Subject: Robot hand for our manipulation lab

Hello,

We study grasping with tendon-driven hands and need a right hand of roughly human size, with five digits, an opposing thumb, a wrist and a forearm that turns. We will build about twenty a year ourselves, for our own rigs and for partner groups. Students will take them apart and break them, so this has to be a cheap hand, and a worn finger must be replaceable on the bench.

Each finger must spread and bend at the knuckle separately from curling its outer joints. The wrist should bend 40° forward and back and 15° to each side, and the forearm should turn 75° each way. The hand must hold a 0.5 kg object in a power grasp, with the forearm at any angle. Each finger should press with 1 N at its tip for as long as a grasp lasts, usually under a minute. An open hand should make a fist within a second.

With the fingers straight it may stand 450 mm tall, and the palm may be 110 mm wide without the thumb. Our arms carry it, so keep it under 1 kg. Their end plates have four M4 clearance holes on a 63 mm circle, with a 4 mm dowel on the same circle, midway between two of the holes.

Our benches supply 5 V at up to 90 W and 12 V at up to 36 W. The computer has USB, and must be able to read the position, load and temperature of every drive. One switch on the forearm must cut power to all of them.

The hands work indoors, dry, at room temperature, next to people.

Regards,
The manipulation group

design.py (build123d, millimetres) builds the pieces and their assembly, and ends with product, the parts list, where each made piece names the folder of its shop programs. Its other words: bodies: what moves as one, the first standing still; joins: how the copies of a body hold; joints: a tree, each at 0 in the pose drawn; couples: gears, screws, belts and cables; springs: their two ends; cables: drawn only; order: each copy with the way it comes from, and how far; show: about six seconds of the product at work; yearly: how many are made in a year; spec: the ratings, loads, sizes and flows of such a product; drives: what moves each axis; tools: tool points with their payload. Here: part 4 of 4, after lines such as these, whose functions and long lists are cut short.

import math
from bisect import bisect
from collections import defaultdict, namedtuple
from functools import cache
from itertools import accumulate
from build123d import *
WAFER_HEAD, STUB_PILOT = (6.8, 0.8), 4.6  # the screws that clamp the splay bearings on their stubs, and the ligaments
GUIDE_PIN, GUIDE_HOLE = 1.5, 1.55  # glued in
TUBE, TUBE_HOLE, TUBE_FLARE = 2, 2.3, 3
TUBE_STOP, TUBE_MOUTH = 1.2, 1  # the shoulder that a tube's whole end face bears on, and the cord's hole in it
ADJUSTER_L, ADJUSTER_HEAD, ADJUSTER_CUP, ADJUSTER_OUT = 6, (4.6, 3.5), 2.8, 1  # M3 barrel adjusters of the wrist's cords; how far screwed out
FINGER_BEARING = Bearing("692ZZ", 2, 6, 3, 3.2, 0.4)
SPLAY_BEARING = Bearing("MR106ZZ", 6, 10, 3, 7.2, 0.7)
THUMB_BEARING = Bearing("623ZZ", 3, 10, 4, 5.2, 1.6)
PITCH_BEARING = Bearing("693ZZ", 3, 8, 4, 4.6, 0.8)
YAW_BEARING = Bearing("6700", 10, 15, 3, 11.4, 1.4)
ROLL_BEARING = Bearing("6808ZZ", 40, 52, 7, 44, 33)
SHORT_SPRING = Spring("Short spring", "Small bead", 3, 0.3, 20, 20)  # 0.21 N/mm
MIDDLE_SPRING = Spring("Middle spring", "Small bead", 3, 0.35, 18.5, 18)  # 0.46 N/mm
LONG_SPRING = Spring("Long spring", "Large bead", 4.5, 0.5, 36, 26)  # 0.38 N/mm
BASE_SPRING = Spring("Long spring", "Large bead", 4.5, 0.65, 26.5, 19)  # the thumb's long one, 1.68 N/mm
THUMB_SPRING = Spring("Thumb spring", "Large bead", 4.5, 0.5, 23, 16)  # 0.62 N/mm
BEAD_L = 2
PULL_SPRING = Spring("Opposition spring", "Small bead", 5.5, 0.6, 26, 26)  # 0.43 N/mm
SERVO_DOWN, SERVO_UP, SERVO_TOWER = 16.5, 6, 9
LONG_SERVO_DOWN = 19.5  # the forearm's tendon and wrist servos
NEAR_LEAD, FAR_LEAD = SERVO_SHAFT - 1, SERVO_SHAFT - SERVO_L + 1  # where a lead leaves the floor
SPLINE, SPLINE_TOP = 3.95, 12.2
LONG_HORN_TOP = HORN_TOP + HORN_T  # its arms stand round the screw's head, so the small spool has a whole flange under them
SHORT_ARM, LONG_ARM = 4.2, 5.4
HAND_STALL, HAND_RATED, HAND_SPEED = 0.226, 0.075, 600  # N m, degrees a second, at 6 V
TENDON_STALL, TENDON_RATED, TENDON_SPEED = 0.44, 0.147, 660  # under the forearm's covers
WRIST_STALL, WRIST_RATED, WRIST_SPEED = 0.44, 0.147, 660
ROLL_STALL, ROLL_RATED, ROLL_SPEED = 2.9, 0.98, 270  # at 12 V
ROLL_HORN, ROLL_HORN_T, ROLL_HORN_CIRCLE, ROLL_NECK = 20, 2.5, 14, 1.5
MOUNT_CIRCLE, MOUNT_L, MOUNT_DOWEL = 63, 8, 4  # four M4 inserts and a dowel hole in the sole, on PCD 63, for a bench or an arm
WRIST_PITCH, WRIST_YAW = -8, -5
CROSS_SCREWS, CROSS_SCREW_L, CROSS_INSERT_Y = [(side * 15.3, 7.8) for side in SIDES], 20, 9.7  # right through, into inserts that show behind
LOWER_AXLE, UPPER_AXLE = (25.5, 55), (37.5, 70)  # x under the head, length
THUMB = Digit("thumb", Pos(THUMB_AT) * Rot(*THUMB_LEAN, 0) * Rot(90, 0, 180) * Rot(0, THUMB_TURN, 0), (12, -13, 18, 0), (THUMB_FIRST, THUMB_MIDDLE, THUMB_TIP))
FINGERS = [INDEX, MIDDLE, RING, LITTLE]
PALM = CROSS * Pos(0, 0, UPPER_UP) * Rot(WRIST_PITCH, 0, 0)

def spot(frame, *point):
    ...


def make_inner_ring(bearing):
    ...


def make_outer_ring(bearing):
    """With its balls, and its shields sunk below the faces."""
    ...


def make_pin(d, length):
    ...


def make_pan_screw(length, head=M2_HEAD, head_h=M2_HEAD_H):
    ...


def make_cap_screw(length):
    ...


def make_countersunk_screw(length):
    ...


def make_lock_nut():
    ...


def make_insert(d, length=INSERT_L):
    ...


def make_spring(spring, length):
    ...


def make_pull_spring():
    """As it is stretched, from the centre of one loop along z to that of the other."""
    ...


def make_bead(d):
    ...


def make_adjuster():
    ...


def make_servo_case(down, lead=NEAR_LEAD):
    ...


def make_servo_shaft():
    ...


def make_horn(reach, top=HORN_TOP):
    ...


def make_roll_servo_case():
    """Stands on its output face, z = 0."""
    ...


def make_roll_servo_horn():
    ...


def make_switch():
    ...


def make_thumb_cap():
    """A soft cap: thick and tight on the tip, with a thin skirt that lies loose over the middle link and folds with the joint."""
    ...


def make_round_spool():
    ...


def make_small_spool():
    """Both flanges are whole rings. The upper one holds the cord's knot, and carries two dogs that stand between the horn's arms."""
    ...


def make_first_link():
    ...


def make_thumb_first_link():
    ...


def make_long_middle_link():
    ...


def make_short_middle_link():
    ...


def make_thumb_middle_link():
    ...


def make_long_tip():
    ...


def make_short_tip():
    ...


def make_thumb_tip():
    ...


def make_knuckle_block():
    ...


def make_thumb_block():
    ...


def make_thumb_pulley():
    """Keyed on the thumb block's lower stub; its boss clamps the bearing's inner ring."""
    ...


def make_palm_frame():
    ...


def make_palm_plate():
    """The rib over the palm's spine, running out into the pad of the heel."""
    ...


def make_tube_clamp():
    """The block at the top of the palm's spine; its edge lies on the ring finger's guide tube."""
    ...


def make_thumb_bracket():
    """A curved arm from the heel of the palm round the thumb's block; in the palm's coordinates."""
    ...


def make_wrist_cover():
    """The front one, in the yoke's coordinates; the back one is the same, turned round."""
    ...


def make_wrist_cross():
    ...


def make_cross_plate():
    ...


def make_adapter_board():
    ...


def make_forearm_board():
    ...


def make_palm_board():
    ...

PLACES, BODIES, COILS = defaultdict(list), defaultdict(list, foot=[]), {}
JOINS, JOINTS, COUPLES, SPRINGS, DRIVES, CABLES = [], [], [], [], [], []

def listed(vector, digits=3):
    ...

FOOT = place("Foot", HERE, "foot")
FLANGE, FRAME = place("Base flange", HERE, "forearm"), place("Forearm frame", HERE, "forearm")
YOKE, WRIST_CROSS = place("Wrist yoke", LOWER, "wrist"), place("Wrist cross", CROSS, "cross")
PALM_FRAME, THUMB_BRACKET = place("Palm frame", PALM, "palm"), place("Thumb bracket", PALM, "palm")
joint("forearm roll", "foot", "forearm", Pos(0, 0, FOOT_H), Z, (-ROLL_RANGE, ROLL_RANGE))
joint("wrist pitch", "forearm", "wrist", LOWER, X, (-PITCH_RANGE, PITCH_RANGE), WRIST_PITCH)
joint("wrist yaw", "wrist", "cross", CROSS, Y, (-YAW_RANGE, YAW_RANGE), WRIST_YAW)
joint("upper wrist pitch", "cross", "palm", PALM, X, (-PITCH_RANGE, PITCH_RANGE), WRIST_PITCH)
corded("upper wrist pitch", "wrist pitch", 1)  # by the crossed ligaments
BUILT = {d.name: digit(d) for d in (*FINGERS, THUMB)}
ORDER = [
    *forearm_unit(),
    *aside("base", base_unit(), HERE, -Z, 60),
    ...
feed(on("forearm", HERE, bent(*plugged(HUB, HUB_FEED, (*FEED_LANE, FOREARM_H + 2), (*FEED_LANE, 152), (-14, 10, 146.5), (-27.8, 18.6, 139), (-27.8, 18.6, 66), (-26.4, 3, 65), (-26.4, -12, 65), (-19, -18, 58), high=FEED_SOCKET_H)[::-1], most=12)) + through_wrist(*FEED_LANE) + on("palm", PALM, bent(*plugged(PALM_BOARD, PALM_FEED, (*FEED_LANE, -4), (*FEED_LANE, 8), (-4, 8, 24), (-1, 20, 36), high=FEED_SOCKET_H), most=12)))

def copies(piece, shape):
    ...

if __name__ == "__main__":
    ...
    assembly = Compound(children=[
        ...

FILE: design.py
        *copies("Wrist cover", make_wrist_cover()),  # Wrist cover
        *copies("Wrist cross", make_wrist_cross()),  # Wrist cross
        *copies("Cross plate", make_cross_plate()),  # Cross plate
        *copies("Palm frame", make_palm_frame()),  # Palm frame
        *copies("Palm plate", make_palm_plate()),  # Palm plate
        *copies("Tube clamp", make_tube_clamp()),  # Tube clamp
        *copies("Thumb bracket", make_thumb_bracket()),  # Thumb bracket
        *copies("Knuckle block", make_knuckle_block()),  # Knuckle block
        *copies("Thumb block", make_thumb_block()),  # Thumb block
        *copies("Thumb pulley", make_thumb_pulley()),  # Thumb pulley
        *copies("First link", make_first_link()),  # First link
        *copies("Long middle link", make_long_middle_link()),  # Long middle link
        *copies("Short middle link", make_short_middle_link()),  # Short middle link
        *copies("Long tip", make_long_tip()),  # Long tip
        *copies("Short tip", make_short_tip()),  # Short tip
        *copies("Thumb first link", make_thumb_first_link()),  # Thumb first link
        *copies("Thumb middle link", make_thumb_middle_link()),  # Thumb middle link
        *copies("Thumb tip", make_thumb_tip()),  # Thumb tip
        *copies("Round spool", make_round_spool()),  # Round spool
        *copies("Small spool", make_small_spool()),  # Small spool
        *copies("Adapter board", make_adapter_board()),  # Adapter board
        *copies("Forearm board", make_forearm_board()),  # Forearm board
        *copies("Palm board", make_palm_board()),  # Palm board
        *copies("Thumb cap", make_thumb_cap()),  # Thumb cap
        *copies("Hand servo", make_servo_case(SERVO_DOWN)),  # Hand servo
        *copies("Hand servo shaft", make_servo_shaft()),  # Hand servo shaft
        *copies("Tendon servo", make_servo_case(LONG_SERVO_DOWN)),  # Tendon servo
        *copies("Tendon servo shaft", make_servo_shaft()),  # Tendon servo shaft
        *copies("Wrist servo", make_servo_case(LONG_SERVO_DOWN, FAR_LEAD)),  # Wrist servo
        *copies("Wrist servo shaft", make_servo_shaft()),  # Wrist servo shaft
        *copies("Short horn", make_horn(SHORT_ARM)),  # Short horn
        *copies("Long horn", make_horn(LONG_ARM, LONG_HORN_TOP)),  # Long horn
        *copies("Roll servo", make_roll_servo_case()),  # Roll servo
        *copies("Roll servo horn", make_roll_servo_horn()),  # Roll servo horn
        *copies("Power switch", make_switch()),  # Power switch
        *copies("Bearing 692ZZ outer ring", make_outer_ring(FINGER_BEARING)),  # Bearing 692ZZ outer ring
        *copies("Bearing 692ZZ inner ring", make_inner_ring(FINGER_BEARING)),  # Bearing 692ZZ inner ring
        *copies("Bearing MR106ZZ outer ring", make_outer_ring(SPLAY_BEARING)),  # Bearing MR106ZZ outer ring
        *copies("Bearing MR106ZZ inner ring", make_inner_ring(SPLAY_BEARING)),  # Bearing MR106ZZ inner ring
        *copies("Bearing 623ZZ outer ring", make_outer_ring(THUMB_BEARING)),  # Bearing 623ZZ outer ring
        *copies("Bearing 623ZZ inner ring", make_inner_ring(THUMB_BEARING)),  # Bearing 623ZZ inner ring
        *copies("Bearing 693ZZ outer ring", make_outer_ring(PITCH_BEARING)),  # Bearing 693ZZ outer ring
        *copies("Bearing 693ZZ inner ring", make_inner_ring(PITCH_BEARING)),  # Bearing 693ZZ inner ring
        *copies("Bearing 6700 outer ring", make_outer_ring(YAW_BEARING)),  # Bearing 6700 outer ring
        *copies("Bearing 6700 inner ring", make_inner_ring(YAW_BEARING)),  # Bearing 6700 inner ring
        *copies("Bearing 6808ZZ outer ring", make_outer_ring(ROLL_BEARING)),  # Bearing 6808ZZ outer ring
        *copies("Bearing 6808ZZ inner ring", make_inner_ring(ROLL_BEARING)),  # Bearing 6808ZZ inner ring
        *copies("Pin 1.5 x 12", make_pin(GUIDE_PIN, 12)),  # Pin 1.5 x 12
        *copies("Pin 1.5 x 14", make_pin(GUIDE_PIN, 14)),  # Pin 1.5 x 14
        *copies("Pin 1.5 x 16", make_pin(GUIDE_PIN, 16)),  # Pin 1.5 x 16
        *copies("Pin 1.5 x 18", make_pin(GUIDE_PIN, 18)),  # Pin 1.5 x 18
        *copies("Pin 1.5 x 24", make_pin(GUIDE_PIN, 24)),  # Pin 1.5 x 24
        *copies("Pin 2 x 14", make_pin(2, 14)),  # Pin 2 x 14
        *copies("Pin 2 x 16", make_pin(2, 16)),  # Pin 2 x 16
        *copies("Pin 2 x 18", make_pin(2, 18)),  # Pin 2 x 18
        *copies("Pin 3 x 20", make_pin(3, 20)),  # Pin 3 x 20
        *copies("Middle spring at 15", make_spring(MIDDLE_SPRING, 15)),  # Middle spring at 15
        *copies("Middle spring at 14.5", make_spring(MIDDLE_SPRING, 14.5)),  # Middle spring at 14.5
        *copies("Short spring at 14", make_spring(SHORT_SPRING, 14)),  # Short spring at 14
        *copies("Short spring at 13.5", make_spring(SHORT_SPRING, 13.5)),  # Short spring at 13.5
        *copies("Long spring at 26.5", make_spring(LONG_SPRING, 26.5)),  # Long spring at 26.5
        *copies("Long spring at 25", make_spring(LONG_SPRING, 25)),  # Long spring at 25
        *copies("Long spring at 23.5", make_spring(BASE_SPRING, 23.5)),  # Long spring at 23.5
        *copies("Thumb spring at 16", make_spring(THUMB_SPRING, 16)),  # Thumb spring at 16
        *copies("Opposition spring", make_pull_spring()),  # Opposition spring
        *copies("Small bead", make_bead(SHORT_SPRING.d)),  # Small bead
        *copies("Large bead", make_bead(LONG_SPRING.d)),  # Large bead
        *copies("Barrel adjuster", make_adjuster()),  # Barrel adjuster
        *copies("Insert M2", make_insert(2)),  # Insert M2
        *copies("Insert M3", make_insert(3)),  # Insert M3
        *copies("Insert M4", make_insert(4, MOUNT_L)),  # Insert M4
        *copies("Horn screw", make_pan_screw(4)),  # Horn screw
        *copies("Stub screw", make_pan_screw(4, *WAFER_HEAD)),  # Stub screw
        *copies("Cord screw", make_pan_screw(6, *WAFER_HEAD)),  # Cord screw
        *copies("Tendon screw", make_pan_screw(8)),  # Tendon screw
        *copies("Screw 2 x 6", make_pan_screw(6)),  # Screw 2 x 6
        *copies("Screw 2 x 8", make_pan_screw(8)),  # Screw 2 x 8
        *copies("Screw 2 x 14", make_pan_screw(14)),  # Screw 2 x 14
        *copies("Screw M3 x 6", make_cap_screw(6)),  # Screw M3 x 6
        *copies("Screw M3 x 8", make_cap_screw(8)),  # Screw M3 x 8
        *copies("Screw M3 x 55", make_cap_screw(LOWER_AXLE[1])),  # Screw M3 x 55
        *copies("Screw M3 x 70", make_cap_screw(UPPER_AXLE[1])),  # Screw M3 x 70
        *copies("Countersunk screw M3 x 20", make_countersunk_screw(CROSS_SCREW_L)),  # Countersunk screw M3 x 20
        *copies("Lock nut M3", make_lock_nut()),  # Lock nut M3
    ])


# ================================================================ the product
PRINTED = [
    "Foot", "Base flange", "Bearing retainer", "Forearm frame", "Front cover", "Back cover", "Wrist yoke", "Wrist cover", "Wrist cross", "Cross plate",
    "Palm frame", "Palm plate", "Tube clamp", "Thumb bracket", "Knuckle block", "First link", "Long middle link", "Short middle link",
    "Long tip", "Short tip", "Thumb first link", "Thumb middle link", "Thumb tip", "Thumb block", "Thumb pulley", "Round spool", "Small spool",
]
# Filament prints like the rest, but supports would stay shut in their tube ways, or cords pull across their layers
SINTERED = ["Palm frame", "Thumb bracket", "Thumb block", "Thumb pulley", "Forearm frame", "Small spool"]
WARM = ["Base flange", "Bearing retainer", "Round spool"]  # PETG where a servo warms a loaded print
HAND_SERVO = f"bus servo Feetech SCS0009, 6 V, 1 A, {HAND_STALL} N m, 300 deg, lead cut to length with a JST PH plug"
TENDON_SERVO = f"bus servo Feetech STS3032, 6 V, 1.2 A, {TENDON_STALL} N m, 360 deg, lead cut to length with a JST PH plug"
WRIST_SERVO = f"bus servo Feetech SCS2332, 6 V, 1.2 A, {WRIST_STALL} N m, 300 deg, lead cut to length with a JST PH plug"
ROLL_SERVO = f"bus servo Feetech STS3215, 12 V, 2.7 A, {ROLL_STALL} N m, 360 deg"


def thread(male, d, pitch, start, end):
    return {"male": male, "d": d, "pitch": pitch, "from": list(start), "to": list(end)}


def unit(name, material, finish, grams=None, threads=()):
    return {"bought": name, "material": material, "finish": finish} | ({"grams": grams} if grams else {}) | ({"threads": list(threads)} if threads else {})


def pan_screw(length, forming):
    return unit(f"pan-head screw M2 x {length}" + ", thread-forming" * forming, "steel", "zinc steel", threads=[thread(True, 2, -0.4 if forming else 0.4, (0, 0, 0), (0, 0, -length))])


def wire_grams(spring):
    return round(0.00785 * math.pi**2 / 4 * spring.wire**2 * (spring.d - spring.wire) * (spring.coils + 2), 2)


def rings(size):
    name = f"ball bearing {size.name}, {size.bore} x {size.outside} x {size.wide}"
    return {f"Bearing {size.name} {ring} ring": unit(name, "bearing steel", "ground steel", round(size.grams * share, 2)) for ring, share in (("outer", 0.65), ("inner", 0.35))}


def posture(digits, roll=0, pitch=0, yaw=0):
    move = {name: angle - now for d, angles in zip((*FINGERS, THUMB), digits) for name, angle, now in zip(BUILT[d.name].joints, angles, d.pose)}
    return move | {"forearm roll": roll, "wrist pitch": pitch - WRIST_PITCH, "wrist yaw": yaw - WRIST_YAW}


SPREAD = [(15, -10, 0), (6, -10, 0), (-4, -10, 0), (-16, -10, 0), (-38, -10, 0, 0)]
FIST = [(-3, 65, 85), (0, 65, 85), (0, 65, 85), (1, 65, 85), (-38, 16, 25, 40)]
PINCH = [(0, 56, 37), (2, 12, 10), (0, 5, 10), (-6, 0, 10), (-11, 18, 18, 19)]
HORN_THREAD = [thread(False, 2, 0.4, (0, 0, SPLINE_TOP), (0, 0, SPLINE_TOP - 4.5))]
product = {
    "name": "Tendon-driven dexterous robot hand",
    "yearly": 20,
    "pieces": {
        **{name: {"folder": name.lower().replace(" ", "_"), "material": "PA12" if name in SINTERED else "PETG" if name in WARM else "PLA", "finish": "#232428 plastic"} for name in PRINTED},
        **{name: {"folder": name.lower().replace(" ", "_"), "material": "FR4", "finish": "black plastic" if name == "Palm board" else "green plastic"} for name in ("Adapter board", "Forearm board", "Palm board")},
        "Thumb cap": unit("silicone thumb cap with a thick tip and a 0.6 mm skirt", "silicone", "#6a7fa8 rubber"),
        "Hand servo": unit(HAND_SERVO, "pa6, glass-filled", "#1a1b22 plastic", 12.4),

        "Hand servo shaft": unit(HAND_SERVO, "brass", "brass", 0.5, HORN_THREAD),
        "Tendon servo": unit(TENDON_SERVO, "aluminium", "black paint", 20.1),
        "Tendon servo shaft": unit(TENDON_SERVO, "brass", "brass", 0.5, HORN_THREAD),
        "Wrist servo": unit(WRIST_SERVO, "aluminium", "#8c1620 paint", 19.5),
        "Wrist servo shaft": unit(WRIST_SERVO, "brass", "brass", 0.5, HORN_THREAD),
        "Short horn": unit("cross horn for a 20-tooth spline, arms cut to stubs", "pom", "white plastic"),
        "Long horn": unit("cross horn for a 20-tooth spline, arms cut short", "pom", "white plastic"),
        "Roll servo": unit(ROLL_SERVO, "pa6, glass-filled", "black plastic", 52),
        "Roll servo horn": unit(ROLL_SERVO, "aluminium", "aluminium", 3, [thread(False, 3, 0.5, *(listed(spot(Rot(0, 0, turn), ROLL_HORN_CIRCLE / 2, 0, z)) for z in (-ROLL_NECK - ROLL_HORN_T, -ROLL_NECK))) for turn in range(0, 360, 90)]),
        "Power switch": unit("snap-in rocker switch 21 x 15, 2-pole, latching, 20 A at 12 V DC", "pa6", "black plastic", 5),
        **{name: ring for size in (FINGER_BEARING, SPLAY_BEARING, THUMB_BEARING, PITCH_BEARING, YAW_BEARING, ROLL_BEARING) for name, ring in rings(size).items()},
        **{name: {"bought": "ISO2338 " + name[4:].replace(" ", "")} for name in PLACES if name.startswith("Pin ")},
        **{name: unit(f"compression spring {s.wire} x {s.d} x {s.free}, {s.coils} active coils", "spring steel", "steel", wire_grams(s)) for name, s in COILS.items()},
        "Opposition spring": unit(f"extension spring {PULL_SPRING.wire} x {PULL_SPRING.d} x {PULL_SPRING.free}, {PULL_SPRING.coils} coils, two loops", "spring steel", "blackened steel", wire_grams(PULL_SPRING)),
        **{s.bead: unit(f"spacer bead {s.d} x {BEAD_L}, bore {TUBE_MOUTH}", "brass", "brass") for s in (SHORT_SPRING, LONG_SPRING)},
        "Barrel adjuster": unit(f"cable barrel adjuster M3 x {ADJUSTER_L} for {TUBE} mm conduit", "brass", "brass", threads=[thread(True, 3, 0.5, (0, 0, 0), (0, 0, -ADJUSTER_L))]),
        "Insert M2": {"bought": "INSERT M2x4"},
        "Insert M3": {"bought": "INSERT M3x4"},
        "Insert M4": {"bought": f"INSERT M4x{MOUNT_L}"},
        "Horn screw": pan_screw(4, False),
        "Stub screw": pan_screw(4, True) | {"bought": "wafer-head screw M2 x 4, thread-forming", "finish": "blackened steel"},
        "Cord screw": pan_screw(6, True) | {"bought": "wafer-head screw M2 x 6, thread-forming"},
        "Tendon screw": pan_screw(8, False),
        **{f"Screw 2 x {length}": pan_screw(length, True) for length in (6, 8, 14)},
        **{f"Screw M3 x {length}": {"bought": f"ISO4762 M3x{length}", "finish": "zinc steel"} for length in (6, 8, LOWER_AXLE[1], UPPER_AXLE[1])},
        "Countersunk screw M3 x 20": {"bought": f"ISO10642 M3x{CROSS_SCREW_L}", "finish": "blackened steel"},
        "Lock nut M3": {"bought": "ISO10511 M3"},
    },
    "bodies": dict(BODIES),  # empty, it stands free as drawn; for work with a load, its foot is bolted down by the four M4 inserts
    "joins": JOINS,
    "joints": JOINTS,
    "couples": COUPLES,
    "springs": SPRINGS,
    "drives": DRIVES,
    "tools": [{"on": "Palm plate-1", "at": listed(spot(PALM, 0, -40, 60)), "payload_kg": 0.5}],  # in a power grasp; an estimate
    # Rails: 5 V, 18 A (XT30) and 12 V, 3 A (barrel jack) each pass a fuse on the adapter board and one pole of the power switch, which stops every drive.
    # 5 V goes by 16 AWG wires and XT30 plugs to the forearm board, and the bus by a lead of its own: eight tendon servos and two wrist servos plug in there,
    # and a feed with an 8 A fuse goes through the wrist to the palm board with its eight knuckle servos. 12 V and the bus go to the roll servo.
    # Each servo has its own driver and position sensor, and on 5 V a resettable 1.1 A fuse for its lead. The rail bears all eighteen stalled, 16.8 A;
    # at rated torque they draw 6.7 A, and an empty fist takes under 3 A. Rated torque on all at once is for minutes: the host, on USB-C, reads
    # their heat and sets the load down at 55 deg C, and each lets go by itself at 65. The three leads are tied to the back cover, with a loop of slack for the roll.
    "cables": CABLES,
    "order": ORDER,
    "show": [
        {"move": posture(SPREAD), "seconds": 0.9},
        {"move": posture(FIST, pitch=16), "seconds": 1.2},
        {"move": posture(FIST, roll=55, pitch=5, yaw=15), "seconds": 0.9},
        {"move": posture(SPREAD, roll=-45, pitch=-10, yaw=-15), "seconds": 1.3},
        {"move": posture(PINCH, roll=-30), "seconds": 1.2},
        {"move": {drive["joint"]: 0 for drive in DRIVES}, "seconds": 1},
    ],
    "spec": {"grams": 800, "volts": 5, "watts": 90, "mates": [["Foot-1", f"PCD {MOUNT_CIRCLE}"]]},  # the hand's and wrist's rail; the roll servo has 12 V and 36 W besides
}
